**Background**
Car-part suppliers paint bumpers in closed spray booths, where solvent vapour, noise and long reaches rule out hand work. They need a floor-mounted painting robot arm that carries a rotary bell along the part. The maker sells it to builders of paint lines, who install it and keep it running for years. It is a premium product: uptime and finish come before price, but cost is watched. About 600 are needed a year. The maker has machining, sheet-metal, printing, painting and assembly shops, and suppliers of castings, forgings, mouldings, gears, electronics and cable sets.

**Goals**
- Reach 2,800 mm from the base's turning axis to the wrist.
- Carry 15 kg, centred up to 150 mm in front of the tool face and 50 mm off its axis.
- Serve parts in front of and behind the base without turning the base, which itself turns through at least 290°.
- Turn each large joint at 140°/s and each wrist joint at 330°/s.
- Point the tool face back toward the base by 30° past square, for the returned ends of bumpers.
- Repeat a path within ±0.5 mm.
- Mix either of two colours with hardener at about 3:1, at 0.5 l/min.

**Constraints**
- The booth is an explosion-hazard zone 1; IEC 60079 applies.
- The bell is bought. It has a 60° body and an M116×2 union nut, and needs eleven air and paint lines and an earth. No line may hang outside near the bell, and the bell must come off without a line being undone.
- The bed plate has four M20 threads on a 490 mm square, at least 25 mm deep. The foot may be 620 mm wide.
- Mass with paint equipment: 620 kg at most.
- Supply: 400 V three-phase, 3.5 kW.

---

## What the bumper asks of the arm

The hard case is the arm stretched out level with 15 kg on the tool face. The shoulder then holds everything ahead of it. The second case is the waist starting or stopping the stretched arm, which bends it sideways.

Working behind the base means that the arm swings over the top, so shoulder and elbow need far more travel than in a robot that only faces its work. The returned bumper ends ask for a tool face 120° away from the forearm's line.

## Layout: over the top, with the hoses inside the wrist

| Choice | Taken | Alternative | Why it loses |
|---|---|---|---|
| Lower arm | Beside the turret, joint face 236 mm from the waist axis | On the centre line | Far below level it would strike the neck, 230 mm in radius |
| Elbow drive | Motor and reducer at the elbow, up to 330° of travel | Parallel link from the shoulder | Its dead points lie 180° apart |
| Wrist | Three rolls, two bends of 70°, hollow | Two bends of 45° | The tool turns only 90° from the forearm, not 120° |
| Wrist motors | Behind the forearm, with long shafts | At the wrist | Three units of 3.3 kg moved 1.1 m outward add 107 N m at the shoulder; the shafts saved give back about 72, and only about 25 N m is to spare |
| Explosion protection | Purged rooms | Flameproof shell on each motor | 25 N m is only 1.7 kg at 1.5 m, shared by six motors near the elbow |

Lower arm and forearm are each 1,400 mm long. The forearm's axis lies 50 mm under the elbow's, so the reach is 1,400 + √(1,400² + 50²) = 2,801 mm. The shoulder goes from 120° back to 160° forward.

## Torque at each joint

| Joint | Needs, N m | Rated / peak, N m |
|---|---|---|
| Waist | Acceleration only | 3,130 / 5,200, capped |
| Shoulder | 3,105 (estimate, to be tested) | 3,130 / 7,800 |
| Elbow | 860 (estimate, to be tested) | 980 / 2,450 |
| Roll 4 | 15 × 9.81 × 0.32 = 47 | 105 / 170 |
| Roll 5 | 15 × 9.81 × 0.235 = 35 | 100 / 165 |
| Roll 6 | 15 × 9.81 × 0.05 = 7 | 95 / 160 |

The wrist figures are for the payload alone.

Waist and shoulder each have the same drive: a 30 N m motor, gears of 24 and 86 teeth and a hollow cycloidal reducer of 35.61, together 127.6 to 1. At 160°/s the motor runs at 3,400 of its 4,000 rpm. Its 35 N m brake holds 35 × 127.6 = 4,470 N m, so the arm stays up without power. The elbow has the same train in a smaller size, 127 to 1; its brake holds 1,520 N m.

The reducers' own bearings carry the joints. Twelve M16 screws on a 280 mm circle hold the shoulder by friction: at 60 kN each, 12 × 60 × 0.15 × 0.14 = 15 kN m against 7.8 kN m. Urethane stops meet 2.5° past the range at shoulder and elbow.

## Castings that are structure and purged room at once

The lower arm is a closed box, 131 mm deep with 10 mm walls. The waist drive's full 7.8 kN m, taken on a plain section 300 mm wide, would give about 21 MPa. The cover openings raise this: I estimate 57 MPa at the elbow's, close to the 60 MPa or so that I allow for long life. A crack would drop the forearm, so the controller caps the waist's torque at 5.2 kN m, still above the 4.47 kN m of its brake. That leaves 57 × 5.2/7.8 = 38 MPa, which must be tested; starts take half as long again.

The forearm is closed on one side, where three shafts run, and open on the other, where valves and hoses can be reached. Its wall thickens by 5 mm over the last 280 mm toward the root.

## The hollow wrist

Three 600 W motors with 16:1 gearheads turn tubular shafts of 25 × 2 mm. Pinions of 20 teeth drive ring gears of 80, which makes 64:1. At roll 4's peak a shaft carries 170/4 = 42.5 N m, or 35 MPa where its ends are bored to 22 mm; the pinion's 14 mm neck, of case-hardened steel, sees the most, 79 MPa. Bevel rings of 38 and 29 teeth carry rolls 5 and 6 round the bends.

Plastic liners of 60 mm bore keep the hoses away from the greased gears. The hose bundle is 22 mm across and lies loose over 1,745 mm, so that it can take up twist. Motor 6 turns with the sum of the three rolls, so limiting its shaft to ±540° of summed roll also limits the twist.

## Materials and processes at 600 a year

| Pieces | Material | Process and what it asks |
|---|---|---|
| Foot, turret, lower arm, housing, forearm, cone, first wrist body | Aluminium A356 | Sand casting; draft, cores, machined seats |
| Second wrist body | Stainless 304 | Sand casting, turned ends; its neck is thin and threaded |
| Flat covers | Aluminium 5052 | Laser cutting; flat lands |
| Gears, pinions, bevel rings | 16MnCr5 | Turned, cut, case-hardened |
| Seal tracks, tool flange | Stainless 420 | Turned, hardened, ground |
| Drive shafts and their ends | S355 | Sawn or turned, welded |
| Hose clamps | Aluminium 6061 | Milled from bar |
| Cable guides, pump couplings | Acetal | Turned |
| Wrist liners | PA12 | Powder sintering; no straight core leaves the bend |

Sand patterns suit this volume and these sizes. The lower arm is 1.79 m long, more than our mill tables take flat, so its seats are finished by grinding.

Reducers, motors, gearheads, bearings, seals, pumps, colour changer and bell are bought.

## Air, cables and paint lines

Purge air runs through a 6 mm tube to the elbow. It sweeps back through the hollow joints and the lower arm to the foot, and leaves by a relief valve. A flow switch proves five changes of air before power comes on, and a 50 Pa pressure switch cuts it. The harness follows the same way and is tied on both sides of waist, shoulder and elbow. A board in the foot keeps the encoders' turn count on two cells, changed one at a time. They stay live without purge air, so cells and encoders must form an intrinsically safe circuit.

Eighteen supply lines run outside in two bundles through four clamps to the forearm. Eleven lines from the outlet block there, and an earth wire from its bracket, go on through the wrist. They end on a manifold that stays on the robot, so the bell comes off with its union nut alone.

## Assembly and service

1. Build the two large reducers into the turret and set it on the foot.
2. Add the turret motors, the lower arm, then the elbow housing with its small motors.
3. Fit the three shafts and slide the forearm over them.
4. Build and shim the wrist on the bench, from gears and splines that are measured and paired. Its three splines differ in length and enter one after the other.
5. Pull in the harness, fit the elbow motor and close the covers.
6. Fit valves, hoses and bell.

Covers on the arm open onto the joint screws and cables.

## Check against the brief

- **Reach:** met, 2,801 mm against 2,800, in front and behind.
- **Payload:** to be tested. The shoulder has under 1% of its rating in hand, so nothing more may be added to the arm.
- **Both sides, base travel:** met at full reach; the base turns 320°, at least 290° being asked. How near the base the arm still serves parts behind it must be checked with the shortened elbow travel.
- **Speed:** met for each joint alone by the motors' top speeds, 160°/s for 140 and at least 375°/s for 330. The large reducers' usual limit of 25 rpm is 150°/s, so the controller must cap waist and shoulder there. Under full load it is to be tested: lifting the stretched arm at 140°/s takes 3,105 × 2.44 = 7.6 kW from a 5 kW motor, which can last only moments. Rolls that add up are limited to 562°/s together by motor 6's 6,000 rpm.
- **Tool pointing back:** met, 140° − 90° = 50°, where 30° is needed.
- **Repeatability:** to be tested. Where the load on the gears reverses, their play moves the flange; with unpaired wrist gears and splines I estimate 1.2 mm, or ±0.6 mm. They are therefore paired for half the play, at some cost. This takes off 0.04 mm at the ring gears' radius of 60 mm and 0.03 mm at the splines' 8.5 mm, which the gears divide by four: 0.04/60 + 0.03/(8.5 × 4) = 0.00155 rad. The flange lies up to about 165 mm from axis 4 and 77 mm from axis 5, so 0.00155 × 242 = 0.4 mm goes and 0.8 mm is left, or ±0.4 mm. The waist, whose play no weight takes up, adds 0.3/(107.5 × 35.61) × 2,800 = 0.2 mm from its motor's gears and 0.8 mm from a reducer's usual 1 arcminute: ±0.9 mm in all between passes in opposite directions. A path repeated the same way takes up most of this alike each time; if tests still show more than ±0.5 mm, the waist needs an encoder at its output.
- **Explosion protection:** missed until cells and encoders form an intrinsically safe circuit, whose current, capacitance and inductance have to be worked out. The rest is to be tested and certified.
- **Paint flow:** met by the pumps, which turn at 125 and 104 rpm, of 150, at 3:1. The pressure lost in the 4 mm bores is to be tested with real paint.
- **Lines and bell change:** met; eleven lines and the earth run inside the wrist to the manifold, and one M116×2 nut frees the bell.
- **Bed plate and foot:** met; the M20×60 bolts go in 21 mm, and the foot is 556 mm wide. Behind it the connector box and its glands reach 403 mm from the waist axis.
- **Mass:** met, 552 of 620 kg.
- **Supply:** 400 V met; 3.5 kW missed in the 7.6 kW lift, otherwise to be tested. Capacitors in the controller's cabinet, still to be sized, must cover such peaks.
- **Uptime:** not shown. Such reducers are rated for about 6,000 h at 15 rpm, or 90°/s; their life must be worked out from a real painting cycle before release.
- **Cost:** not costed; suppliers' prices at 600 a year have to be gathered first.

Other weak spots come from reach and travel, and stay open. The wrist hoses are wear parts, with little twist in reserve. A burst would spray solvent in the booth, so a test under twist and pressure must set when they are changed. Paint bundles and elbow harness bend tighter than usual near the end of the flip. The elbow's travel must therefore end where hoses and cables reach their makers' least bend radius, which costs room near the base. The first castings must be cut up to look for shrinkage in the heavy places.

Not yet in the model that follows:

- Needed for its release: cell circuit, elbow travel, hose life, reducer life, speed cap of waist and shoulder.
- Needed before the first delivery: capacitors.

design.py (build123d, millimetres) builds the pieces and their assembly, and ends with product, the parts list, where each made piece names the folder of its shop programs. Its other words: bodies: what moves as one, the first standing still; joins: how the copies of a body hold; joints: a tree, each at 0 in the pose drawn; couples: gears, screws, belts and cables; order: each copy with the way it comes from, and how far; show: about six seconds of the product at work; stands: false if it is held, hung or bolted down; mounted: what a wall, door or bench holds; yearly: how many are made in a year; spec: the ratings, loads, sizes and flows of such a product; drives: what moves each axis; tools: tool points with their payload; harnesses: wires and cables with their ends, holds and runs, cut to length; tolerances: datums, sizes and fits that matter, by piece. Part 1 of 6:

FILE: design.py
"""Six-axis paint robot with a hollow triple-roll wrist, an open forearm and a rotary bell: 2,800 mm reach, 15 kg payload."""

import functools
import math
from collections import defaultdict, namedtuple
from types import SimpleNamespace

from build123d import *


# ---------------------------------------------------------------- Axes

SHOULDER_Z = 900
ARM_LENGTH = 1400
FOREARM_LENGTH = 1400
FOREARM_DROP = 50  # axis 4 under axis 3
WRIST_OFFSET = 120  # along axis 5, from axis 4 to axis 6
FLANGE_OFFSET = 82
WRIST_BEND = 70
ARM_SIDE, ELBOW_SIDE = 236, 195  # the lower arm's joint faces: from axis 1, so that the arm swings past the neck, and from axis 4
WAIST_Z = 318  # the foot's joint face

TURN, LEAN, DROOP = 24, 21, 27
ROLL_4, ROLL_5, ROLL_6 = 10, -121.3, 7.7
WAIST_RANGE, SHOULDER_RANGE, ELBOW_RANGE, ROLL_RANGE = (-160, 160), (-120, 160), (-75, 255), (-540, 540)  # the elbow is straight at 90

# ---------------------------------------------------------------- Shop practice

PITCH = {3: 0.5, 4: 0.7, 5: 0.8, 6: 1, 8: 1.25, 10: 1.5, 12: 1.75, 16: 2}
TAP_DRILL = {3: 2.5, 4: 3.3, 5: 4.2, 6: 5, 8: 6.8, 10: 8.5, 12: 10.2, 16: 14}
CLEARANCE = {3: 3.4, 4: 4.5, 5: 5.5, 6: 6.6, 8: 9, 10: 11, 12: 13.5, 16: 17.5, 20: 22}
CAP_HEAD = {3: (5.5, 2.5), 4: (7, 3), 5: (8.5, 4), 6: (10, 5), 8: (13, 6), 10: (16, 8), 12: (18, 10), 16: (24, 14), 20: (30, 17)}  # ISO 4762: head, key
SUNK_HEAD = 2.24  # ISO 10642, x the size
KEYS = {14: (5, 2), 22: (6, 2.5), 35: (10, 3)}  # DIN 6885, by shaft: width, height above the shaft
DRILL_POINT, POINTED_DRILLS = 118, 25  # wider ones cut a flat floor
EDGE = 0.5  # lead-in chamfer
CAST_BLEND, DOWEL_SEAT = 3, 10
SLIP, WIDE_SLIP, PRESS, RACE_PRESS = 0.04, 0.16, 0.04, 0.01  # off a spigot, off one over 200 across; on a sleeve's seat, on the one pressed ring of a bearing
SEAL_PRESS, CUP_PRESS = 0.09, 0.03  # on a seal's case; off the R6 bore of a drawn cup
COVER, COVER_SCREW, COVER_SCREW_LENGTH, COVER_TAP = 5, 6, 16, 13
GASKET, REBATE_WIDTH, REBATE_DEPTH = 6, 8, 4  # closed-cell foam rubber, squeezed by a third when its cover lies metal to metal
CORD, GROOVE_WIDTH, FACE_GROOVE_DEPTH = 2, 2.65, 1.55  # O-rings under a flange or round a spigot
BRACKET, TIE_SHEET, BEND_R, BLUNT = 6, 4, 1.5, 3  # sheet of hose brackets and of tie brackets; bend radius, x thickness; radius of free corners
BRUSHED_EDGE = 0.25  # of brackets too long for the tumbler
GREASE_THREAD, GREASE_PLUG = (8, 1), 8  # DIN 906
LEAD_IN = 20  # degrees, of the taper that opens a seal's lip
WITNESS = (3, 0.5)  # a drilled dot; those on the two sides of a joint stand in line at its zero

# ---------------------------------------------------------------- Main joints, along z from the reducer's output face, with the motor on +x

REDUCER_FLANGE, CARRIER_GAP, SUN_WIDTH = 10, 2, 16  # a reducer's cover: its flange, under the case's, and its gap to the turning carrier; the teeth that drive the cranks
WASHER_PAD, TUBE_LEAD = 2, 6  # faced pads under the washers of a reducer's output screws; the taper that takes the cable tube through its seal


def joint_sizes(**given):
    j = SimpleNamespace(**given)
    j.seat_z = j.flange[1] + REDUCER_FLANGE
    j.sun_z = j.carrier + CARRIER_GAP - SUN_WIDTH, j.carrier + CARRIER_GAP
    j.gear_z = j.length + j.motor.end_screw + 10
    j.lid_z = j.gear_z + j.gear_width + 2
    j.motor_z = j.lid_z + j.lid
    j.centres = j.module * (j.gear_teeth + j.pinion_teeth) / 2
    j.chamber_d = j.module * (j.gear_teeth + 2) + 8
    j.lobe_d = j.module * (j.pinion_teeth + 2) + 6
    j.output_grip = j.link_plate + WASHER_PAD + j.output_washer[2]
    j.seal_z = j.motor_z - 1 - TUBE_LEAD - j.seal[1]
    j.pinion_length = j.motor_z - j.motor.pilot_h - j.gear_z + 1
    return j


LARGE_MOTOR = SimpleNamespace(square=176, corner=226, flange=20, length=244, pilot=114.3, pilot_h=5, circle=200, screw=12, screw_length=35, shaft=35, shaft_end=53, end_screw=8, rotor=104, socket=28)
ELBOW_MOTOR = SimpleNamespace(square=130, corner=165, flange=12, length=180, pilot=110, pilot_h=5, circle=145, screw=8, screw_length=25, shaft=22, shaft_end=42, end_screw=6, rotor=76, socket=21)
WRIST_MOTOR = SimpleNamespace(square=60, corner=80, flange=8, length=135, pilot=50, pilot_h=3, circle=70, screw=4, screw_length=16, shaft=14, shaft_end=28, end_screw=0, rotor=34, socket=0)

LARGE = joint_sizes(  # axes 1 and 2
    carrier=101, length=125, flange_d=440, flange=(40, 70), body_d=366, pilot_d=380, pilot_h=20, case_bolts=(410, 16), bolts_at=16, case_screw=(12, 65), seat_ring=42,
    output_d=340, output_bolts=(280, 12), output_screw=(16, 60), output_washer=(17, 40, 6), drain=(155, 105), link_plate=30,
    sun_d=160, carrier_bearing=(100, 125, 13), cover_bearing=(140, 175, 18), spigot_d=96, gear_bolts=(116, 6), gear_screw=(8, 25), gear_web=12,
    tube_d=80, tube_bore=70, collar_d=90, seal=(100, 10), module=2.5, gear_teeth=86, pinion_teeth=24, gear_width=25, ratio=35.61,
    lid=26, cover_d=280, cover_circle=252, cover_screw=(8, 90), washer=(45, 3), motor=LARGE_MOTOR)
SMALL = joint_sizes(  # axis 3
    carrier=72, length=86, flange_d=250, flange=(26, 44), body_d=200, pilot_d=210, pilot_h=20, case_bolts=(230, 12), bolts_at=0, case_screw=(10, 50), seat_ring=26,
    output_d=180, output_bolts=(140, 9), output_screw=(12, 50), output_washer=(13, 30, 6), drain=(80, 100), link_plate=24,
    sun_d=108.5, carrier_bearing=(70, 90, 10), cover_bearing=(100, 125, 13), spigot_d=72, gear_bolts=(88, 6), gear_screw=(6, 20), gear_web=10,
    tube_d=60, tube_bore=52, collar_d=68, seal=(75, 8), module=2, gear_teeth=76, pinion_teeth=22, gear_width=18, ratio=36.75,
    lid=22, cover_d=202, cover_circle=182, cover_screw=(6, 70), washer=(30, 3), motor=ELBOW_MOTOR)
JOINT_PAD, SKIRT_GAP = 4, 3  # the machined pad under a reducer's output; the gap between link and skirt
COLLAR, COLLAR_SLIP, COLLAR_STEP = (-14, 24), 0.1, 4  # of the cable tube: pilot in the link; a wider press fit in the reducer, which the link shuts in
GUIDE_STEP, GUIDE_NECK, GUIDE_GROOVE = 1.5, 16, (1, 4)  # the tube's mouth, into which its guide snaps: over the bore, length; the groove behind it: over the mouth, width
GUIDE_BARB, GUIDE_LAND, GUIDE_RAMP = 0.3, 1, 0.6  # the barb's catch, its land, and the fall of its lead-in
SPIGOT_H = 4
GEAR_CASE_SCREWS = (60, 108, 156, 204, 252, 300)
BACKLASH = 0.06
OVERTRAVEL, BUFFER_STUD = 2.5, (6, 8)  # the controller brakes within the range; a buffer meets its stop so many degrees past it
SHOULDER_BUFFER, ELBOW_BUFFER = (25, 16), (25, 12)
SEGMENT_BOLTS, SEGMENT_END, SEGMENT_FLOOR, SEGMENT_H, NOSE_HALF = (5, 9), 4, 5, 40, 14  # axis 2: the case screws that hold it, degrees past them; its nose's height and degrees
STOP_BLOCK, BLOCK_PITCH, BLOCK_SCREW, BLOCK_DOWEL = (30, 26), 21, (10, 30), (12, 32)
ELBOW_STOP_R, ELBOW_STOP_DEPTH, ELBOW_STOP_RIM, HOUSING_LUG_R = 174, 26, 17, (152, 192)  # axis 3: the buffers' middle, and the rim of block and lug past it
ELBOW_BLOCK, ELBOW_BLOCK_PITCH, ELBOW_BLOCK_SCREW, ELBOW_BLOCK_GRIP, ELBOW_BLOCK_DOWEL = (70, 24), 23, (10, 50), 30, (10, 24)
BUFFER_STAGGER = 4.5  # the studs of its two buffers pass each other
GREASE_PORTS_AT, GREASE_WAY = (132, 228), 7  # inlet and vent in the gear case; the old grease leaves through the reducer's output and its link
WAIST_MOTOR_AT, SHOULDER_MOTOR_AT, ELBOW_MOTOR_AT = 42, 125, 195

# ---------------------------------------------------------------- Foot: +x is its rear

FOOT_FLOOR, FOOT_TOP, FOOT_WALL, FOOT_REAR = 20, 304, 14, 265
FOOT_PLAN_LOW = [(-222, 120), (-198, 270), (96, 270), (276, 202)]
FOOT_PLAN_HIGH = [(-192, 100), (-150, 210), (130, 214), (268, 196)]
FOOT_CORNER = 30
LUG_OUT, LUG_SIZE, LUG_H, FLOOR_BOLTS = 278, (150, 120), 36, 490
FLOOR_WASHER, FLOOR_BOLT = (21, 37, 3), (20, 60)  # ISO 7089 and ISO 4762
FOOT_HATCH, HATCH_COVER_D, HATCH_BOLTS = 330, 380, (362, 8)
PLUG_AT, PLUG_BOSS_D, PLUG_BOSS_H, PLUG_THREAD = (-160, 200), 124, 8, (36, 2)
PURGE_AT, PURGE_THREAD = (-148, 92), (16, 1.5)
STOP_AT, STOP_HALF, STOP_R, STOP_TOP = -38, 9, (237, 284), 352  # the boss that ends axis 1
STOP_PAD = (42, 40, 20)
BOX_AT, BOX_SIZE, BOX_RIM, BOX_FLANGE, BOX_WALL = (36, 164), (264, 260), 22, 10, 8
BOX_DEPTH, BOX_STEP, BOX_STEP_AT = 72, 58, 14
PANEL = 6
POWER_GLAND, SIGNAL_GLAND, PURGE_GLAND = (-38, -40, 32, 25), (48, -24, 20, 12), (-88, -4, 16, 7)  # across, up, thread, cable
EXHAUST_AT, EXHAUST_THREAD = (-88, -88), (20, 1.5)  # all purge air leaves by way of the box, which it enters by the cells' window
EARTH_AT, LOCK_WASHER = (80, -8), (6.4, 11, 0.7)  # DIN 6798 for M6
BOARD_SIZE, BOARD_AT, BOARD_HOLES, BOARD_T, STANDOFF = (180, 76), (0, 58), (170, 66), 1.6, 10
CELL_AT, CELL_PITCH, CELL_PINS, CELL_HOLES, CELL_WINDOW = (45, -14.5), 23, 37.8, (17, 3.2), (62, 58)  # two holders on the board's back reach through the panel
SOCKET_SIZE, SOCKET_HOLES, SOCKET_WINDOW = (120, 43), (130, 32), (112, 35)  # bulkhead housing of size 24B
SWITCH_AT, SWITCH_THREAD = (-108, 262), (10, 1)  # inside the rear wall, its stem open to the booth

# ---------------------------------------------------------------- Turret

TURRET_FRONT = (-ARM_SIDE - 1, 243, 241, 428)  # y, radius of the top, half width and height of the underside
TURRET_BACK = (235, 218, 232, 421)
TURRET_WALL, TURRET_EDGE, TURRET_RIM, TURRET_LAND = 11, 12, 16, 30
NECK_D, NECK_BAND_D, NECK_BAND_Z, NECK_TOP = 460, 464, 356, 484
FORK_PAD, FORK_PAD_AT = (116, 86), (176, 476)
POCKET_RIM, POCKET_DEPTH = 12, 64  # for the prongs of a transport frame
LIFT_YS, LIFT_THREAD, LIFT_BOSS_D = (-145, 195), (16, 28), 40  # two eye bolts DIN 580 under a spreader lift the folded robot, or the turret alone
DOG_AT, DOG_WIDTH, DOG_R, DOG_TOP = 142, 34, 276, 430  # the dog that ends axis 1 hangs from the body
SIDE_PAD_X, SIDE_PAD_YS, SIDE_PAD_Z = 248, (-150, 0, 150), 565
TURRET_COVER_DEPTH, TURRET_COVER_FLANGE, TURRET_COVER_WALL = 100, 8, 6
MARK_AT, MARK_SIZE, MARK_LINE = 36, (22, 22, 18), (1, 0.4)

# ---------------------------------------------------------------- Lower arm: x from axis 2 to axis 3, z outward from the joint faces

ARM_PARTING, ARM_FACE, ARM_LAND, ARM_WALL, ARM_DRAFT = 40, 135, 140, 10, 3
ARM_HUB_R, ARM_ROOT_HALF, ARM_TIP_R, ARM_BLEND = 244, 166, 143, 260
ARM_EDGES = (14, 22)  # inner side, outer side
SHOULDER_COVER = SimpleNamespace(r=229, half=148, end=314, blend=250, screws=[(299, 80), (172, 155), (30, 214), (-113, 185), (-204, 74)])
ELBOW_COVER = SimpleNamespace(r=124, half=127, end=1212, screws=[(1224, 66), (1332, 114), (1448, 101), (1512, 0)])
COVER_CORNER, COVER_LAND, COVER_RIM, OPENING_CORNER = 30, 29, 20, 45
WELL_R, WELL_HALF, WELL_BLEND, WELL_RIBS_END = 172, 56, 60, 400  # a walled well round the shoulder's screws closes the hub to a box, and runs out in two ribs
CLAMP_PLATE, CLAMP_PLATE_HOLES = (84, 234, 8), (56, 206)
ARM_CLAMPS = [(402, -20, 0), (1064, 20, 1)]  # the plate's middle, and which set of its holes carries the clamp
PLATE_SEATS = [(10, 30, 14), (14, -8, -15)]  # x, y, angle
ARM_TIES, ARM_EARTH_AT = (228, 1296), (60, -42)
ARM_DOTS = (0, 70)  # the leans at which a dot on the hub meets the zero mark

# ---------------------------------------------------------------- Elbow housing and forearm: x forward from axis 3, y toward the lower arm

HOUSING_REAR, HOUSING_R, HOUSING_FRONT = (-60, -24), 160, 275
HOUSING_NOSE = [(130, 136), (283, 96), (283, -162), (170, -184)]
HOUSING_NEAR, HOUSING_PARTING, HOUSING_FAR = 140, 60, -135
HOUSING_WALL, HOUSING_FRONT_WALL, HOUSING_RIM, HOUSING_LAND, HOUSING_EDGE, HOUSING_DRAFT = 8, 20, 20, 28, 14, 1.5
HOUSING_BOSS_D, HOUSING_BOSS_BLEND = 266, 12
GAUGE_PORT_AT, GAUGE_SCREW = (-117, -119), (8, 10)  # where the purge pressure is checked
HOUSING_PAD_Z, HOUSING_PAD_HOLES = 142, [(150, 96), (150, 56)]
TUBE_R, TROUGH_R, TUBE_WALL, TROUGH_WALL, WEB_Y, HOSE_WAY_R = 97, 87, 6, 9, -20, 42
SHROUD_HOLES, SHROUD_HOLES_AT = (610, 830, 1050), (-68, -52, -52)  # for a shroud that is not fitted
TROUGH_RIM = [(600, -120), (800, -92)]  # x, z: low beside the pumps, high toward the wrist
ROOT_FLANGE = [(-129, -104), (-88, -158), (70, -161), (70, -128), (24, -88), (24, 38), (-18, 78), (-86, 60), (-129, 4)]
ROOT_BOLTS = [(-76, -141), (52, -146), (4, -103), (4, 20), (-30, 59), (-76, 41), (-112, -9), (-112, -91)]
ROOT_DOWELS = [(-114, -52), (34, -112)]
ROOT_T, ROOT_SCREW, ROOT_WASHER, SPOT_FACE = 22, (10, 45), (10.5, 25, 4), 1
ROOT_SWELL, ROOT_SWELL_LENGTH, ROOT_BLEND = 5, 280, 10  # the wall thickens outward toward the root, and is blended into the flange on both sides
FOREARM_FLANGE, HOSE_HOLE = 15, 68  # the rim of the hole shuts the liner's cuff in
VALVE_BOSSES, VALVE_BOSS_Z, VALVE_BOSS_Y = (565, 850, 920), 8, -7
WEB_RIB = (8, 3)  # along the line of those bosses
END_BOSS_X, CRADLE = 1172, (30, 6)  # a spare boss by the wrist; the half collar under the hose hole: length, and its rim under axis 4

# ---------------------------------------------------------------- Wrist: z runs along each axis away from the point where two cross

CONE_D, CONE_Z = (176, 244), (51, 195)
WRIST_BOLTS = (220, 8)
WRIST_BORE = 70
BODY_4_D, BODY_4_BAND_D, BODY_4_BORE, BODY_4_END, HUB_D = 132, 142, 120, 79, 156
BODY_5_D, BODY_5_BORE, BODY_5_END = 114, 91, 63
BODY_4_CORE, BODY_5_CORE = (122, 55), (98, 38)  # the cored room round the bevel rings: diameter, length of its legs
BEARING_4, BEARING_5, BEARING_6, PINION_BEARING, NOSE_BEARING = (150, 180, 13), (110, 126, 8), (80, 96, 8), (20, 37, 9), (14, 20, 12)  # bore, outside, width
BEARING_4_Z, BEARING_5_Z, SLEEVE_BEARING_Z, BEVEL_BACK = 91, 61, 93, 45
HUB_END = BEARING_4_Z + BEARING_4[2]
NECK_5_D, SHOULDER_6_D = 104, 85
ROLL_SEALS = {4: (HUB_D, 168, 6), 5: (115, 127, 6), 6: (SHOULDER_6_D, 97, 6)}  # track, outside, width
SHIM = 0.5  # ground to suit, to set the play of a pair of bevel rings or to close a stack of bearings
BEVEL_PLAY, RING_PLAY, SPLINE_PLAY = 0.02, 0.02, 0.015  # off each tooth: of the shimmed bevels, of the hardened spur gears on fixed centres, of a spline and its socket; the last two are measured and paired
BEVEL_MODULE, BEVEL_CONE, BEVEL_ADDENDUM, BEVEL_DEDENDUM = 3, 90 - WRIST_BEND / 2, 2.4, 3  # stub teeth
LARGE_BEVEL = SimpleNamespace(teeth=38, face=9, bore=BODY_5_BORE, floor=BEVEL_BACK - SHIM, thread=102, seat=NECK_5_D, seat_z=52, hub=115, end=BEARING_5_Z, pin_z=57, pin=(3, 10), pins=4)
SMALL_BEVEL = SimpleNamespace(teeth=29, face=7, bore=WRIST_BORE, floor=33.5, thread=76, seat=BEARING_6[0], seat_z=39.6, hub=87, end=BEVEL_BACK, pin_z=42.2, pin=(2.5, 8), pins=6)
BEVEL_PITCH, BEVEL_RELIEF = 1, 1.5  # of the thread on which a bevel ring is screwed against its bearing
END_GAP = 0.3  # where nothing may bottom first
RING_MODULE, RING_TEETH, PINION_TEETH, RING_WIDTH = 1.5, 80, 20, 12
RING_RATIO = RING_TEETH / PINION_TEETH
RING_Z = {4: 131, 5: 145, 6: 159}
GEAR_4_BOLTS, GEAR_4_FLANGE, GEAR_5_BOLTS, GEAR_5_WEB = (138, 8), 6, (95, 8), 6
SLEEVE_5_END = RING_Z[5] + 2
PLATE_D, PLATE_Z, PLATE_DOWEL = 204, (174, 198), (0, -82)
SHAFT_AT = {4: 90, 5: 34, 6: 146}  # round axis 4, from straight down
SHAFT_R = RING_MODULE * (RING_TEETH + PINION_TEETH) / 2
BRIDGE_R, BRIDGE_HALF, BRIDGE_Z, BRIDGE_POCKET = (62.5, 96), 82, 117, 35  # it carries the pinions' noses
BRIDGE_SCREWS_AT, BRIDGE_DOWELS_AT = (84, (14, 62, 118, 166)), (70, (14, 166))  # radius, angles
SHAFT_D, SHAFT_WALL, SHAFT_SPIGOT = 25, 2, (22, 6)
SPLINE_MODULE, SPLINE_TEETH, SPLINE_BORE, SPLINE_NECK, SPLINE_LEAD = 1, 17, 16.2, 14, 3
SPLINE_Z, SPLINE_LENGTH = 214, {4: 36, 5: 28, 6: 20}  # the three splines enter their sockets one after the other
SOCKET_LENGTH, SOCKET_SPLINE, SOCKET_RELIEF = 60, 30, 19.5  # a plain bore keeps the weld away from the socket's spline
CIRCLIP, CIRCLIP_GROOVE = (19, 24, 1.2), 1.3  # DIN 471 for a shaft of 20
GEARHEAD = SimpleNamespace(d=60, length=70, pilot=40, pilot_h=3, circle=52, screw=5, shaft=14, shaft_end=35, ratio=16)
GEARHEAD_X = HOUSING_FRONT - HOUSING_FRONT_WALL
COUPLING_GAP, COUPLING_LENGTH = 5, 34
SHAFT_LENGTH = FOREARM_LENGTH - SPLINE_Z - SOCKET_LENGTH - GEARHEAD_X - COUPLING_GAP - COUPLING_LENGTH
TOOL_BOLTS, TOOL_DOWEL_AT, TOOL_PILOT = (100, 6), 30, 80
LINER_BORE, LINER_D, LINER_LEG, LINER_BEND_R = 60, 69.4, 39.5, 45  # an elbow in each wrist body leads the hoses past the greased bevel rings
LINER_SEAL, LINER_GROOVE, LINER_LAND = (64.77, 2.62), (65.5, 3.15), 1.7  # X-ring AS568-145, its groove, and the land beyond
CUFF_LIP, CUFF_SEAT, CUFF_LENGTH = 3, 13, 26

# ---------------------------------------------------------------- Paint equipment

PUMPS = [(95, -88), (60, 15)]  # y, z
GUARD_D, GUARD_BORE, GUARD_LENGTH = 66, 36, 76
PUMP_MOTOR_LENGTH, PUMP_SHAFT = 130, 40
CHANGER_X, CHANGER_SIZE, CHANGER_Z = 696, (240, 62, 104), 4
VALVE_PITCH, VALVE_ROWS, VALVES_IN_ROW, FITTING_TILT, FITTING_SWINGS, FITTING_H = 30, (-22, 18), 5, 40, (20, -15), 36
PLUG_PITCH, PLUG_ROW = 57, (9, -42)  # the plugs of the changer's cross drillings
OUTLET_X, OUTLET_SIZE, OUTLET_Z = 881, (122, 50, 76), 16
VALVE_PLATE, VALVE_APRON = (550, 942, -22, 54), (780, -62, 40)  # x from, to; z from, to; the apron that keeps the bell's lines in the trough: x and z to, its lip
HOSE_FAN, HOSE_BIGHT_X = (766, 28), 335  # x, y of the tie under the apron, from which the bell's lines run back to their bight
HOSE_D, PILOT_D, TUBE_D, BUNDLE_D, BELL_BUNDLE_D = 9.5, 8, 6, 28, 22
HOSE_BORES = {HOSE_D: 6.3, 8: 6, 6: 4, 4: 2.5}
BELL_LINES = {"turbine air 1": 6, "turbine air 2": 6, "paint": 6, "shaping air 1": 6, "shaping air 2": 6, "dump": 6, "bearing air": 6,
              "brake air": 4, "trigger pilot": 4, "dump pilot": 4, "speed": 4}  # none over 6 mm, so that they bear the wrist's twist
THIN_LINES = ("bearing air", "dump", "brake air", "trigger pilot", "dump pilot", "speed")  # these keep their size all the way from the booth's wall
CLAMP_SIZE, CLAMP_SCREWS, CLAMP_BORES, CLAMP_HEIGHT, CLAMP_CAP, CLAMP_FOOT = (38, 86), 72, 31, 44, 21, 78
TURRET_CLAMP_AT, TURRET_CLAMP_ANGLE = (301, -468, 639), 42  # outside the sweep of the lower arm and its clamps
ELBOW_CLAMP_AT = (405, 122, 222)  # it passes behind the lower arm when the forearm flips over
ADAPTER_H, ADAPTER_THREAD = 14, (116, 2)
BELL_BEND, BELL_REACH, BELL_D, BELL_LENGTH = 60, 120, 150, 170
BELL_SEAM, BELL_SHROUD, BELL_NOSE = (120, 134), (128, 116), (112, 54, 86)  # the body's length and diameter at its seam; diameters of the shroud; of the nose, and its length


WORLD, FLIP = Location(), Rot(180, 0, 0)
BEND = Rot(0, 180 - WRIST_BEND, 0) * Rot(0, 0, 180)  # from one leg of a wrist bend to the other; x points into the bend
ON_X, ON_Y = Plane.YZ.location, Rot(-90, 0, 0)  # z along +x, along +y
BED = Pos(0, 0, FLOOR_BOLT[1] - FLOOR_WASHER[2] - LUG_H)  # the face of the booth's bed plate, into which the floor bolts go; heights count from it
FOOT = Rot(0, 0, -TURN)
REAR = Pos(FOOT_REAR, *BOX_AT) * ON_X
ARM = Pos(0, -ARM_SIDE, SHOULDER_Z) * Rot(90, 0, 0) * Rot(0, 0, 90 + LEAN)
FORE = ARM * Pos(ARM_LENGTH, 0, -ELBOW_SIDE) * Rot(0, 0, 90 - LEAN + DROOP) * Rot(90, 0, 0)
WAIST = Pos(0, 0, WAIST_Z) * Rot(0, 0, WAIST_MOTOR_AT)
SHOULDER = Pos(0, -ARM_SIDE, SHOULDER_Z) * ON_Y * Rot(0, 0, SHOULDER_MOTOR_AT)
ELBOW = Pos(0, ELBOW_SIDE, 0) * Rot(90, 0, 0) * Rot(0, 0, ELBOW_MOTOR_AT)  # in the elbow housing
CONE = Plane((FOREARM_LENGTH, 0, -FOREARM_DROP), (0, 0, -1), (-1, 0, 0)).location  # in the forearm
LEG_4 = FORE * CONE * Rot(0, 0, ROLL_4)
LEG_5 = LEG_4 * BEND
NECK_5 = Pos(0, 0, WRIST_OFFSET) * FLIP  # between the two ends of axis 5
BODY_5 = LEG_5 * Rot(0, 0, ROLL_5) * NECK_5
LEG_6 = BODY_5 * BEND
TOOL = LEG_6 * Rot(0, 0, ROLL_6) * Pos(0, 0, FLANGE_OFFSET)
BELL = Pos(0, 0, BELL_REACH) * Rot(0, -BELL_BEND, 0)  # in the applicator

# ---------------------------------------------------------------- Features that many pieces share

UP = (Align.CENTER, Align.CENTER, Align.MIN)
DOWN = (Align.CENTER, Align.CENTER, Align.MAX)
Holes = namedtuple("Holes", "places d depth through thread pitch thread_depth reamed counterbore countersink", defaults=(False, 0, 0, 0, False, None, 0))
Stepped = namedtuple("Stepped", "start outside inside", defaults=((),))  # steps of (diameter, up to z), or (diameter, up to z, diameter there)
Flange = namedtuple("Flange", "start end side rim")  # bent on the edge start to end, up (1) or down (-1); rim: its length, or its corners (along, out)
Folded = namedtuple("Folded", "t outline flanges holes")


def polar(r, angle):
    return r * math.cos(math.radians(angle)), r * math.sin(math.radians(angle))


def lift(z):
    return Pos(0, 0, z)


def spin(angle):
    return Rot(0, 0, angle)


def bolt_circle(d, count, at=Location(), start=0, facing=Location()):
    """Places of holes: each lies in a hole's mouth, with z pointing out of the metal."""
    return [at * spin(start + 360 * k / count) * Pos(d / 2, 0) * facing for k in range(count)]


def spots(points, at=Location()):
    return [at * Pos(*point) for point in points]


def corners(size):
    return [(a * size[0] / 2, b * size[1] / 2) for a, b in ((-1, -1), (1, -1), (1, 1), (-1, 1))]


def both_sides(points):
    return [*points, *((x, -y) for x, y in reversed(points) if y)]


def tapped(size, depth, places, through=False):
    d, pitch = size if isinstance(size, tuple) else (size, PITCH[size])
    core = d - pitch if isinstance(size, tuple) else TAP_DRILL[d]
    return Holes(places, core, depth if through else depth + 3 * pitch, through, d, pitch, depth)


def tapped_for(screw, grip, places):
    """Blind, tapped a pitch and a half past that screw's tip."""
    size, length = screw
    return tapped(size, math.ceil(length - grip + 1.5 * PITCH[size]), places)


def clear(size, depth, places, counterbore=None):
    return Holes(places, CLEARANCE[size], depth, True, counterbore=counterbore)


def reamed(d, depth, places, through=False):
    return Holes(places, d, depth, through, reamed=True)


def radial(d, z, angles, at=Location()):
    """Places of holes in a round face."""
    return [at * spin(angle) * Pos(d / 2, 0, z) * ON_X for angle in angles]


def witness(places):
    return Holes(places, *WITNESS)


def round_solid(points):
    """The solid that an outline of (radius, z) sweeps about z."""
    return Solid.revolve(Face(Wire.make_polygon([(r, 0, z) for r, z in points])), 360, Axis.Z)


def drill(sets):
    """Cuts sets of holes out of the piece being built."""
    for h in sets:
        r, side = h.d / 2, []
        if h.counterbore:
            side = [(h.counterbore[0] / 2, 1), (h.counterbore[0] / 2, -h.counterbore[1]), (r, -h.counterbore[1]), (r, -h.depth - 1)]
        elif h.countersink:
            side = [(h.countersink / 2, 1), (h.countersink / 2, 0), (r, r - h.countersink / 2), (r, -h.depth - 1)]
        elif h.through:
            side = [((h.thread or h.d) / 2, z) for z in (1, -h.depth - 1)]
        elif h.thread:
            side = [(h.thread / 2, 1), (h.thread / 2, -h.thread_depth), (r, -h.thread_depth), (r, -h.depth)]
        else:
            side = [(r, 1), (r, -h.depth)]
        point = 0 if h.through or h.d > POINTED_DRILLS else side[-1][0] / math.tan(math.radians(DRILL_POINT / 2))
        tool = round_solid([(0, 1), *side, (0, side[-1][1] - point)])
        add([tool.moved(place) for place in h.places], mode=Mode.SUBTRACT)


def skin_line(start, steps, way, edge=EDGE):
    """(radius, z) along the outside (way 1) or the bore (way -1) of a turned piece, with a chamfer on each corner that an end of the piece sees."""
    runs = [(s[0] / 2, z, (s[2] if len(s) > 2 else s[0]) / 2, s[1]) for s, z in zip(steps, [start, *(s[1] for s in steps)])]
    points = []
    for k, (r0, z0, r1, z1) in enumerate(runs):
        first = r0 and all(way * (r0 - r) > edge for run in runs[:k] for r in run[::2])
        last = r1 and all(way * (r1 - r) > edge for run in runs[k + 1:] for r in run[::2])
        rise = (r1 - r0) / (z1 - z0) * edge
        points += [(r0 - way * edge, z0), (r0 + rise, z0 + edge)] if first else [(r0, z0)]
        points += [(r1 - rise, z1 - edge), (r1 - way * edge, z1)] if last else [(r1, z1)]
    return [p for p, q in zip(points, [None, *points]) if p != q]


def turn(shape, at=Location(), mode=Mode.ADD, edge=EDGE):
    """Revolves a stepped outline into the piece being built."""
    bore = shape.inside or [(0, shape.outside[-1][1])]
    points = skin_line(shape.start, shape.outside, 1, edge) + skin_line(shape.start, bore, -1, edge)[::-1]
    add(round_solid(points).moved(at), mode=mode)


def lead_in(d, length):
    """The small end of the taper before a seal's track."""
    return round(d - 2 * length * math.tan(math.radians(LEAD_IN)), 1)


def bell_mouth(d, z, r):
    """Steps of a bore that opens toward z along a quarter circle, in three cones"""
    points = [(round(d + 2 * r - 2 * across, 2), round(z + r - along, 2)) for along, across in (polar(r, angle) for angle in (0, 30, 60, 90))]
    return [(d0, z1, d1) for (d0, _), (d1, z1) in zip(points, points[1:])]


def ring_groove(d, z, end):
    """Steps of a spigot with an O-ring's groove about z."""
    return [(d, z - GROOVE_WIDTH / 2), (round(d) - 2 * FACE_GROOVE_DEPTH, z + GROOVE_WIDTH / 2), (d, end)]


def disc(d, z0, z1, at=Location(), mode=Mode.ADD):
    with Locations(at * lift(min(z0, z1))):
        Cylinder(d / 2, abs(z1 - z0), align=UP, mode=mode)


def boss(d, height, places, draft=3, mode=Mode.ADD):
    """Round cast bosses, d across at their places and wider toward their roots."""
    with Locations(*places):
        Cone(d / 2 + height * math.tan(math.radians(draft)), d / 2, height, align=DOWN, mode=mode)


def rounded_polygon(points, radius, inset=0):
    with BuildSketch(mode=Mode.PRIVATE) as plan:
        turning = sum(a[0] * b[1] - a[1] * b[0] for a, b in zip(points, [*points[1:], points[0]]))
        Polygon(*(points if turning > 0 else points[::-1]), align=None)
        if inset:
            offset(amount=-inset, kind=Kind.INTERSECTION)
        if radius:
            fillet(plan.vertices(), radius)
    return plan.sketch.face()


def rounded_rectangle(size, radius, inset=0):
    return rounded_polygon(corners((size[0] - 2 * inset, size[1] - 2 * inset)), radius)


def ring_sector(inner, outer, half, less=0, corner=1):
    """Part of a ring, half degrees to both sides of +x; less comes off each end."""
    with BuildSketch(mode=Mode.PRIVATE) as plan:
        with Locations(spin(180)):
            Circle(outer)
            Circle(inner, mode=Mode.SUBTRACT)
        with Locations((less / math.sin(math.radians(half)), 0)):
            Polygon((0, 0), polar(2 * outer, -half), (2 * outer, 0), polar(2 * outer, half), align=None, mode=Mode.INTERSECT)
        fillet(plan.vertices(), corner)
    return plan.sketch.face()


def grown(face, by):
    return Face(face.outer_wire().offset_2d(by))


def rebate(opening, land):
    """The room for a gasket, round an opening in a land."""
    return Solid.extrude(grown(opening, REBATE_WIDTH), (0, 0, REBATE_DEPTH + 1)).moved(land * lift(-REBATE_DEPTH))


def drafted(plan, down, up, draft, edges=(0, 0)):
    """A cast body that narrows both ways from its parting plan, with rounded edges below and above."""
    halves = []
    for way, height, radius in ((-1, down, edges[0]), (1, up, edges[1])):
        if height:
            half = Solid.extrude_taper(plan, Vector(0, 0, height), draft)
            if radius:
                half = half.fillet(radius, half.faces().sort_by(Axis.Z)[-1].edges())
            halves.append(half if way > 0 else half.mirror(Plane.XY))
    return halves[0].fuse(*halves[1:]) if len(halves) > 1 else halves[0]


def tooth_angle(module, teeth, r, play):
    """Half the angle that an involute tooth of 20 degrees fills at radius r."""
    pitch_r, pressure = module * teeth / 2, math.radians(20)
    there = math.acos(min(pitch_r * math.cos(pressure) / r, 1))
    return math.degrees((math.pi * module / 2 - play) / (2 * pitch_r) + math.tan(pressure) - pressure - math.tan(there) + there)


def cut_teeth(module, teeth, z0, z1, play):
    """Cuts spur teeth into the blank being built; a tooth stands on +x."""
    pitch_r = module * teeth / 2
    root, out = pitch_r - 1.25 * module, pitch_r + 1.1 * module
    low = max(root, pitch_r * math.cos(math.radians(20)))
    flank = [polar(r, 180 / teeth - tooth_angle(module, teeth, r, play)) for r in (low + (out - low) * k / 4 for k in range(5))]
    foot = polar(root, 180 / teeth - tooth_angle(module, teeth, low, play))
    with BuildSketch(mode=Mode.PRIVATE) as gap:
        with BuildLine():
            Spline(*flank)
            if low > root:
                Line(foot, flank[0])
            mirror(about=Plane.XZ)
            ThreePointArc(foot, (root, 0), (foot[0], -foot[1]))
            ThreePointArc(flank[-1], (out + module / 4, 0), (flank[-1][0], -flank[-1][1]))
        make_face()
    cutter = Solid.extrude(gap.sketch.face().moved(lift(z0)), (0, 0, z1 - z0))
    add([cutter.moved(spin((k + 0.5) * 360 / teeth)) for k in range(teeth)], mode=Mode.SUBTRACT)


def keyway_top(shaft):
    return shaft / 2 + KEYS[shaft][1] + 0.3


def cut_keyway(shaft, z0, z1):
    with Locations(lift(z0)):
        Box(keyway_top(shaft), KEYS[shaft][0], z1 - z0, align=(Align.MIN, Align.CENTER, Align.MIN), mode=Mode.SUBTRACT)


def add_key(shaft, z0, z1):
    with Locations(lift(z0)):
        Box(shaft / 2 + KEYS[shaft][1], KEYS[shaft][0] - 0.02, z1 - z0, align=(Align.MIN, Align.CENTER, Align.MIN))


def make_turned(shape, holes=()):
    with BuildPart() as piece:
        turn(shape)
        drill(holes)
    return piece.part


def make_plate(outline, thickness, holes=(), windows=()):
    with BuildPart() as plate:
        extrude(outline, thickness, dir=(0, 0, 1))
        for window in windows:
            extrude(window, thickness, dir=(0, 0, 1), mode=Mode.SUBTRACT)
        drill(holes)
    return plate.part


def make_gasket(opening):
    return make_plate(grown(opening, REBATE_WIDTH), GASKET, windows=[opening])


def bent(t):
    """How far a bend reaches past its start."""
    return t + BEND_R * t


def flange_edge(flange):
    """The frame on a bend's edge, in the underside: x along the edge, -y outward."""
    (x0, y0), (x1, y1) = flange.start, flange.end
    return Pos(x0, y0) * spin(math.degrees(math.atan2(y1 - y0, x1 - x0))), math.hypot(x1 - x0, y1 - y0)


def blunted(face, *sharp):
    """Rounds all corners but those at the ends of bends."""
    return face.fillet_2d(BLUNT, [v for v in face.vertices() if all(math.dist((v.X, v.Y), end) > 0.1 for end in sharp)])


def base_outline(sheet):
    return blunted(sheet.outline(), *(end for flange in sheet.flanges for end in flange[:2]))


def flange_outline(flange):
    width = flange_edge(flange)[1]
    rim = flange.rim if isinstance(flange.rim, list) else [(0, flange.rim), (width, flange.rim)]
    return blunted(rounded_polygon([(0, 0), *((x, -out) for x, out in rim), (width, 0)], 0), (0, 0), (width, 0))


def is_square(edge, part):
    a, b = (face.normal_at(edge @ 0.5) for face in part.faces() if edge in face.edges())
    return abs(a.dot(b)) < 0.1


def make_folded(sheet, brushed=False):
    t = sheet.t
    with BuildPart() as bracket:
        extrude(base_outline(sheet), t, dir=(0, 0, 1))
        for flange in sheet.flanges:
            edge, width = flange_edge(flange)
            section = Face(Wire.make_polygon([(0, 0, 0), (width, 0, 0), (width, 0, t), (0, 0, t)]))
            pivot = bent(t) if flange.side > 0 else -BEND_R * t
            add(Solid.revolve(section, 90, Axis((0, 0, pivot), (-flange.side, 0, 0))).moved(edge))
            add(Solid.extrude(flange_outline(flange), (0, 0, t)).moved(edge * lift(pivot) * Rot(-90 * flange.side, 0, 0) * lift(-pivot)))
        if brushed:
            chamfer([edge for edge in bracket.edges() if is_square(edge, bracket.part)], BRUSHED_EDGE)
        drill(sheet.holes)
    return bracket.part


# ---------------------------------------------------------------- What a main joint asks of its two castings


def reducer_seat(j):
    """Skirt, flange seat and pilot bore for a reducer in its cover."""
    return Stepped(-JOINT_PAD - 2, [(j.flange_d + 5, j.seat_z), (j.pilot_d, j.length + 2)])


def case_bolts(j, at):
    return bolt_circle(*j.case_bolts, at, j.bolts_at, FLIP)


def case_holes(j, at, through=False):
    return tapped(j.case_screw[0], j.case_screw[1] - j.seat_z + j.flange[0] + 4, case_bolts(j, at * lift(j.seat_z)), through)


def output_holes(j, at):
    return clear(j.output_screw[0], j.link_plate + WASHER_PAD, bolt_circle(*j.output_bolts, at))


def washer_seats(j, at):
    return [place * lift(-j.link_plate - WASHER_PAD) * FLIP for place in output_holes(j, at).places]


def washer_pads(j, at, stock=0):
    """Leaves them standing in the room being built."""
    boss(j.output_washer[1] + 1, WASHER_PAD + stock + 1, [place * lift(stock) for place in washer_seats(j, at)], mode=Mode.SUBTRACT)


def drain_place(j, at):
    return at * Pos(*polar(*j.drain))


def drain_hole(j, at):
    """Through a link's plate, plugged from inside."""
    return tapped(GREASE_THREAD, GREASE_PLUG + 2, [drain_place(j, at) * lift(-j.link_plate) * FLIP])._replace(depth=j.link_plate + 1)


def output_dowel(j, at):
    return reamed(10, 14, bolt_circle(j.output_bolts[0], 1, at, 180 / j.output_bolts[1]))


# ---------------------------------------------------------------- Hard stops of shoulder and elbow

SEGMENT_AT = LARGE.bolts_at + 180 * sum(SEGMENT_BOLTS) / LARGE.case_bolts[1]
SEGMENT_HALF = 180 * (SEGMENT_BOLTS[1] - SEGMENT_BOLTS[0]) / LARGE.case_bolts[1] + SEGMENT_END
SEGMENT_HOLES = [clear(LARGE.case_screw[0], SEGMENT_H, bolt_circle(*LARGE.case_bolts, lift(SEGMENT_H), LARGE.bolts_at - SEGMENT_AT)[SEGMENT_BOLTS[0]:SEGMENT_BOLTS[1] + 1],
                       (CAP_HEAD[LARGE.case_screw[0]][0] + 1, SEGMENT_H - SEGMENT_FLOOR))]
BLOCK_AT = ARM.inverse() * SHOULDER * spin(180 + SEGMENT_AT + sum(SHOULDER_RANGE) / 2 - LEAN) * lift(-JOINT_PAD)  # on the arm; in the middle of the range it stands opposite the nose
BLOCK_R, BLOCK_GRIP = LARGE.case_bolts[0] / 2, STOP_BLOCK[1] - BLOCK_SCREW[0] - 0.5


def stop_angle(travel):
    """Between the middles of a joint's two stops when they meet."""
    return 180 - (travel[1] - travel[0]) / 2 - OVERTRAVEL


def block_spots(at):
    """Three screws between two dowels, which take the blow."""
    return [at * spin(math.degrees(k * BLOCK_PITCH / BLOCK_R)) * Pos(BLOCK_R, 0) for k in range(-2, 3)]


BLOCK_HALF = stop_angle(SHOULDER_RANGE) - NOSE_HALF  # to the faces of its buffers
BLOCK_HOLES = [clear(BLOCK_SCREW[0], STOP_BLOCK[1], block_spots(lift(STOP_BLOCK[1]))[1:-1], (CAP_HEAD[BLOCK_SCREW[0]][0] + 1, STOP_BLOCK[1] - BLOCK_GRIP)),
               reamed(BLOCK_DOWEL[0], STOP_BLOCK[1], block_spots(lift(STOP_BLOCK[1]))[::4], True),
               tapped(BUFFER_STUD[0], BUFFER_STUD[1] + 1, [spin(side * BLOCK_HALF) * Pos(BLOCK_R, -side * SHOULDER_BUFFER[1], STOP_BLOCK[1] / 2) * Rot(-90 * side, 0, 0) for side in (1, -1)])]


def stop_plan(half, less=0):
    return ring_sector(BLOCK_R - STOP_BLOCK[0] / 2, BLOCK_R + STOP_BLOCK[0] / 2, half, less)


def make_stop_segment():
    """It lies on the reducer's flange, under enough case screws to hold the drive's peak torque without slipping; the block passes over their heads and meets the nose."""
    with BuildPart() as segment:
        extrude(stop_plan(SEGMENT_HALF), SEGMENT_H, dir=(0, 0, 1))
        for side in (1, -1):
            with Locations(spin(side * NOSE_HALF) * Pos(BLOCK_R, side * BLOCK_R / 2, SEGMENT_FLOOR)):
                Box(BLOCK_R, BLOCK_R, SEGMENT_H, align=UP, mode=Mode.SUBTRACT)
        drill(SEGMENT_HOLES)
    return segment.part


def make_stop_block():
    return make_plate(stop_plan(BLOCK_HALF, SHOULDER_BUFFER[1]), STOP_BLOCK[1], BLOCK_HOLES)


def make_buffer(size):
    return make_turned(Stepped(-BUFFER_STUD[1], [(BUFFER_STUD[0], 0), size]))


ELBOW_BLOCK_AT, ELBOW_BLOCK_H = Pos(ARM_LENGTH - ELBOW_STOP_R, 0, JOINT_PAD) * FLIP, JOINT_PAD + ELBOW_STOP_DEPTH + ELBOW_STOP_RIM
ELBOW_BLOCK_SPOTS = [(k * ELBOW_BLOCK_PITCH, 0) for k in (-1, 0, 1)]
ELBOW_BLOCK_HOLES = [clear(ELBOW_BLOCK_SCREW[0], ELBOW_BLOCK_H, spots(ELBOW_BLOCK_SPOTS[::2], lift(ELBOW_BLOCK_H)), (CAP_HEAD[ELBOW_BLOCK_SCREW[0]][0] + 1, ELBOW_BLOCK_H - ELBOW_BLOCK_GRIP)),
                     reamed(ELBOW_BLOCK_DOWEL[0], ELBOW_BLOCK_DOWEL[1] / 2 + 2, [FLIP]),
                     tapped(BUFFER_STUD[0], BUFFER_STUD[1] + 1, [Pos(side * BUFFER_STAGGER, side * ELBOW_BLOCK[1] / 2, ELBOW_BLOCK_H - ELBOW_STOP_RIM) * Rot(-90 * side, 0, 0) for side in (1, -1)])]


def make_elbow_stop_block():
    """On the lower arm's inner face, with a buffer on each side; a dowel between its two screws takes the blow."""
    return make_plate(rounded_rectangle(ELBOW_BLOCK, BLUNT), ELBOW_BLOCK_H, ELBOW_BLOCK_HOLES)


def housing_lug():
    """Cast on the elbow housing, ahead of the joint's boss; its flanks stand square to the buffers when they meet."""
    root = ring_sector(*HOUSING_LUG_R, stop_angle(ELBOW_RANGE), ELBOW_BLOCK[1] / 2 + ELBOW_BUFFER[1] - EDGE, 6)
    return drafted(root, 0, ELBOW_SIDE - ELBOW_STOP_DEPTH + ELBOW_STOP_RIM - HOUSING_NEAR + 1, HOUSING_DRAFT, (0, CAST_BLEND)).moved(Pos(0, HOUSING_NEAR - 1, 0) * ON_Y)


# ---------------------------------------------------------------- Foot

BOX_SCREWS = [(x * (BOX_SIZE[0] / 2 - 9), y * (BOX_SIZE[1] / 2 - 9)) for x, y in ((-1, -1), (0, -1), (1, -1), (1, 0), (1, 1), (0, 1), (-1, 1), (-1, 0))]
STOP_FACES = [spin(STOP_AT + side * STOP_HALF) * Pos(sum(STOP_R) / 2, 0, (FOOT_TOP + STOP_TOP) / 2) * Rot(-90 * side, 0, 0) for side in (1, -1)]
PLUG_PLACE = Pos(FOOT_REAR + PLUG_BOSS_H, *PLUG_AT) * ON_X
PURGE_PLACE = Pos(FOOT_REAR, *PURGE_AT) * ON_X
SWITCH_PLACE = Pos(FOOT_REAR, *SWITCH_AT) * ON_X
PANEL_SCREWS = [(side * (BOX_SIZE[0] / 2 - 9), BOX_SIZE[1] / 4) for side in (1, -1)]  # they hold the panel while the box is off

HATCH = lift(FOOT_FLOOR - 2) * FLIP
FOOT_REAR_WALL, HATCH_RIM = 20, 21
DRAIN_TOP, DRAIN_DROP, DRAIN_Y = drain_place(LARGE, lift(WAIST_Z)), 28, 216  # the grease of axis 1 leaves by the far side
FOOT_DRAIN = Pos(DRAIN_TOP.position.X, DRAIN_Y, WAIST_Z - DRAIN_DROP) * ON_Y * spin(90)
FOOT_HOLES = SimpleNamespace(
    floor=clear(20, LUG_H, spots(corners((FLOOR_BOLTS, FLOOR_BOLTS)), FLIP)),
    output=output_holes(LARGE, lift(WAIST_Z)),
    dowel=output_dowel(LARGE, lift(WAIST_Z)),
    grease_way=Holes([DRAIN_TOP], GREASE_WAY + 1, DRAIN_DROP + 3),
    drain=tapped(GREASE_THREAD, GREASE_PLUG + 6, [FOOT_DRAIN])._replace(depth=DRAIN_Y - DRAIN_TOP.position.Y),
    zero=witness([Pos(*polar(STOP_R[0] + 6, STOP_AT), STOP_TOP)]),
    hatch=tapped(COVER_SCREW, COVER_TAP, bolt_circle(*HATCH_BOLTS, HATCH)),
    box=tapped(COVER_SCREW, COVER_TAP, spots(BOX_SCREWS, REAR)),
    panel=tapped(4, 8, spots(PANEL_SCREWS, REAR)),
    switch=tapped(SWITCH_THREAD, FOOT_REAR_WALL, [SWITCH_PLACE], True),
    plug=tapped(PLUG_THREAD, FOOT_REAR_WALL + PLUG_BOSS_H, [PLUG_PLACE], True),
    purge=tapped(PURGE_THREAD, FOOT_REAR_WALL, [PURGE_PLACE], True),
    stops=tapped(8, 17, STOP_FACES))


def foot_plan(z, inset=0):
    t = (z - FOOT_FLOOR) / (FOOT_TOP - FOOT_FLOOR)
    points = [(a[0] + t * (b[0] - a[0]), a[1] + t * (b[1] - a[1])) for a, b in zip(FOOT_PLAN_LOW, FOOT_PLAN_HIGH)]
    return rounded_polygon(both_sides(points), FOOT_CORNER - inset, inset).moved(lift(z))


@functools.cache
def foot_skin(stock=0):
    with BuildPart() as skin:
        loft([foot_plan(FOOT_FLOOR), foot_plan(FOOT_TOP)], ruled=True)
        fillet(skin.faces().sort_by(Axis.Z)[-1].edges(), 8)
        for x, y in corners((2 * LUG_OUT - LUG_SIZE[0], 2 * LUG_OUT - LUG_SIZE[1])):
            add(drafted(rounded_rectangle(LUG_SIZE, 36), FOOT_FLOOR + stock, LUG_H - FOOT_FLOOR, 3, (0, 4)).moved(Pos(x, y, FOOT_FLOOR)))
        for side in (1, -1):  # a rib up each front corner
            ends = [(FOOT_PLAN_LOW[1], FOOT_FLOOR + 8), (FOOT_PLAN_HIGH[1], FOOT_TOP + 2)]
            loft([rounded_rectangle((56, 40), 14).moved(Pos(x + 26, side * (y - 16), z)) for (x, y), z in ends], ruled=True)
        boss(LARGE.output_d + 4, WAIST_Z - FOOT_TOP + 2 + stock, [lift(WAIST_Z + stock)])
        fillet(skin.edges(Select.NEW), CAST_BLEND)
        boss(HATCH_COVER_D + 4, 4 + stock, [HATCH * lift(stock)])
        sector = [polar(r, STOP_AT + a) for r, a in ((STOP_R[0], -STOP_HALF), (STOP_R[1], -STOP_HALF), (STOP_R[1] + 26, 2), (STOP_R[1], STOP_HALF), (STOP_R[0], STOP_HALF), (STOP_R[0], 0))]
        extrude(rounded_polygon(sector, 3).moved(lift(FOOT_TOP - 12)), STOP_TOP - FOOT_TOP + 12)
        boss(PLUG_BOSS_D, 110, [PLUG_PLACE], -8)
        fillet(skin.edges(Select.NEW), CAST_BLEND)
    return skin.part


def box_opening():
    return rounded_rectangle(BOX_SIZE, 16, BOX_RIM)


@functools.cache
def foot_room(stock=0):
    with BuildPart() as room:
        loft([foot_plan(z, FOOT_WALL) for z in (FOOT_FLOOR + FOOT_WALL, WAIST_Z - LARGE.link_plate)], ruled=True)
        split(bisect_by=Plane.YZ.offset(FOOT_REAR - FOOT_REAR_WALL), keep=Keep.BOTTOM)
        disc(HATCH_COVER_D, 0, -HATCH_RIM, HATCH, Mode.SUBTRACT)
        disc(FOOT_HATCH, 0, FOOT_FLOOR + HATCH_RIM)
        washer_pads(LARGE, lift(WAIST_Z), stock)
        disc(22, 0, DRAIN_TOP.position.Y - DRAIN_Y - 10, FOOT_DRAIN, Mode.SUBTRACT)
        extrude(box_opening().moved(REAR * lift(-FOOT_REAR_WALL - 5)), FOOT_REAR_WALL + 20)
    return room.part


def rear_cut(stock=0):
    """The rear face is flat round the plug's boss."""
    with BuildPart() as cut:
        with BuildSketch(Plane.YZ.offset(FOOT_REAR + stock)):
            Rectangle(2 * LUG_OUT + 20, 2 * STOP_TOP + 20)
            with Locations(PLUG_AT):
                Circle(PLUG_BOSS_D / 2 - 4 + stock, mode=Mode.SUBTRACT)
        extrude(amount=20)
    return cut.part


def make_foot():
    with BuildPart() as foot:
        add(foot_skin())
        add(foot_room(), mode=Mode.SUBTRACT)
        add([rear_cut(), rebate(box_opening(), REAR), rebate(circle(FOOT_HATCH), HATCH)], mode=Mode.SUBTRACT)
        disc(LARGE.collar_d, WAIST_Z - LARGE.link_plate - 1, WAIST_Z, mode=Mode.SUBTRACT)
        drill(vars(FOOT_HOLES).values())
    return foot.part


def cover_holes(points, thickness):
    return [clear(COVER_SCREW, thickness, spots(points, lift(thickness)))]


def circle(d):
    return Face(Wire.make_circle(d / 2))


HATCH_SCREWS = [polar(HATCH_BOLTS[0] / 2, 360 * k / HATCH_BOLTS[1]) for k in range(HATCH_BOLTS[1])]


def make_hatch_cover():
    return make_plate(circle(HATCH_COVER_D), COVER, cover_holes(HATCH_SCREWS, COVER))


PANEL_TIE_AT = (-40, -80)
BOARD_SCREWS = [*corners(BOARD_HOLES), *both_sides([(0, BOARD_HOLES[1] / 2)])]
TIE_HOLES = [(-12, 14), (12, 14)]
PANEL_HOLES = SimpleNamespace(
    board=tapped(3, PANEL, spots(BOARD_SCREWS, Pos(*BOARD_AT) * FLIP), True),
    socket=tapped(4, PANEL, spots(corners(SOCKET_HOLES), Pos(*POWER_GLAND[:2]) * FLIP), True),
    screws=clear(4, PANEL, spots(PANEL_SCREWS, lift(PANEL)))._replace(countersink=9),  # ISO 10642
    exhaust=tapped(EXHAUST_THREAD, PANEL, [Pos(*EXHAUST_AT) * FLIP], True),
    tie=tapped(6, PANEL, spots(TIE_HOLES, Pos(*PANEL_TIE_AT) * FLIP), True))
GROMMET_HOLE = 20


def make_connector_panel():
    """Unpainted, between masked lands: it carries the box's earth to the foot and the socket."""
    windows = [rounded_rectangle(SOCKET_WINDOW, 3).moved(Pos(*POWER_GLAND[:2])), rounded_rectangle(CELL_WINDOW, 6).moved(Pos(BOARD_AT[0] + CELL_AT[0], BOARD_AT[1] - CELL_AT[1])),
               *(circle(GROMMET_HOLE).moved(Pos(*gland[:2])) for gland in (SIGNAL_GLAND, PURGE_GLAND))]
    return make_plate(rounded_rectangle(BOX_SIZE, 8), PANEL, [*cover_holes(BOX_SCREWS, PANEL), *vars(PANEL_HOLES).values()], windows)


BOX_HOLES = SimpleNamespace(
    screws=cover_holes(BOX_SCREWS, BOX_FLANGE)[0],
    power=tapped((POWER_GLAND[2], 1.5), BOX_WALL, [Pos(*POWER_GLAND[:2], BOX_STEP)], True),
    signal=tapped((SIGNAL_GLAND[2], 1.5), BOX_WALL, [Pos(*SIGNAL_GLAND[:2], BOX_STEP)], True),
    purge=tapped((PURGE_GLAND[2], 1.5), BOX_WALL, [Pos(*PURGE_GLAND[:2], BOX_STEP)], True),
    earth=tapped(6, 11, [Pos(*EARTH_AT, BOX_STEP)]))
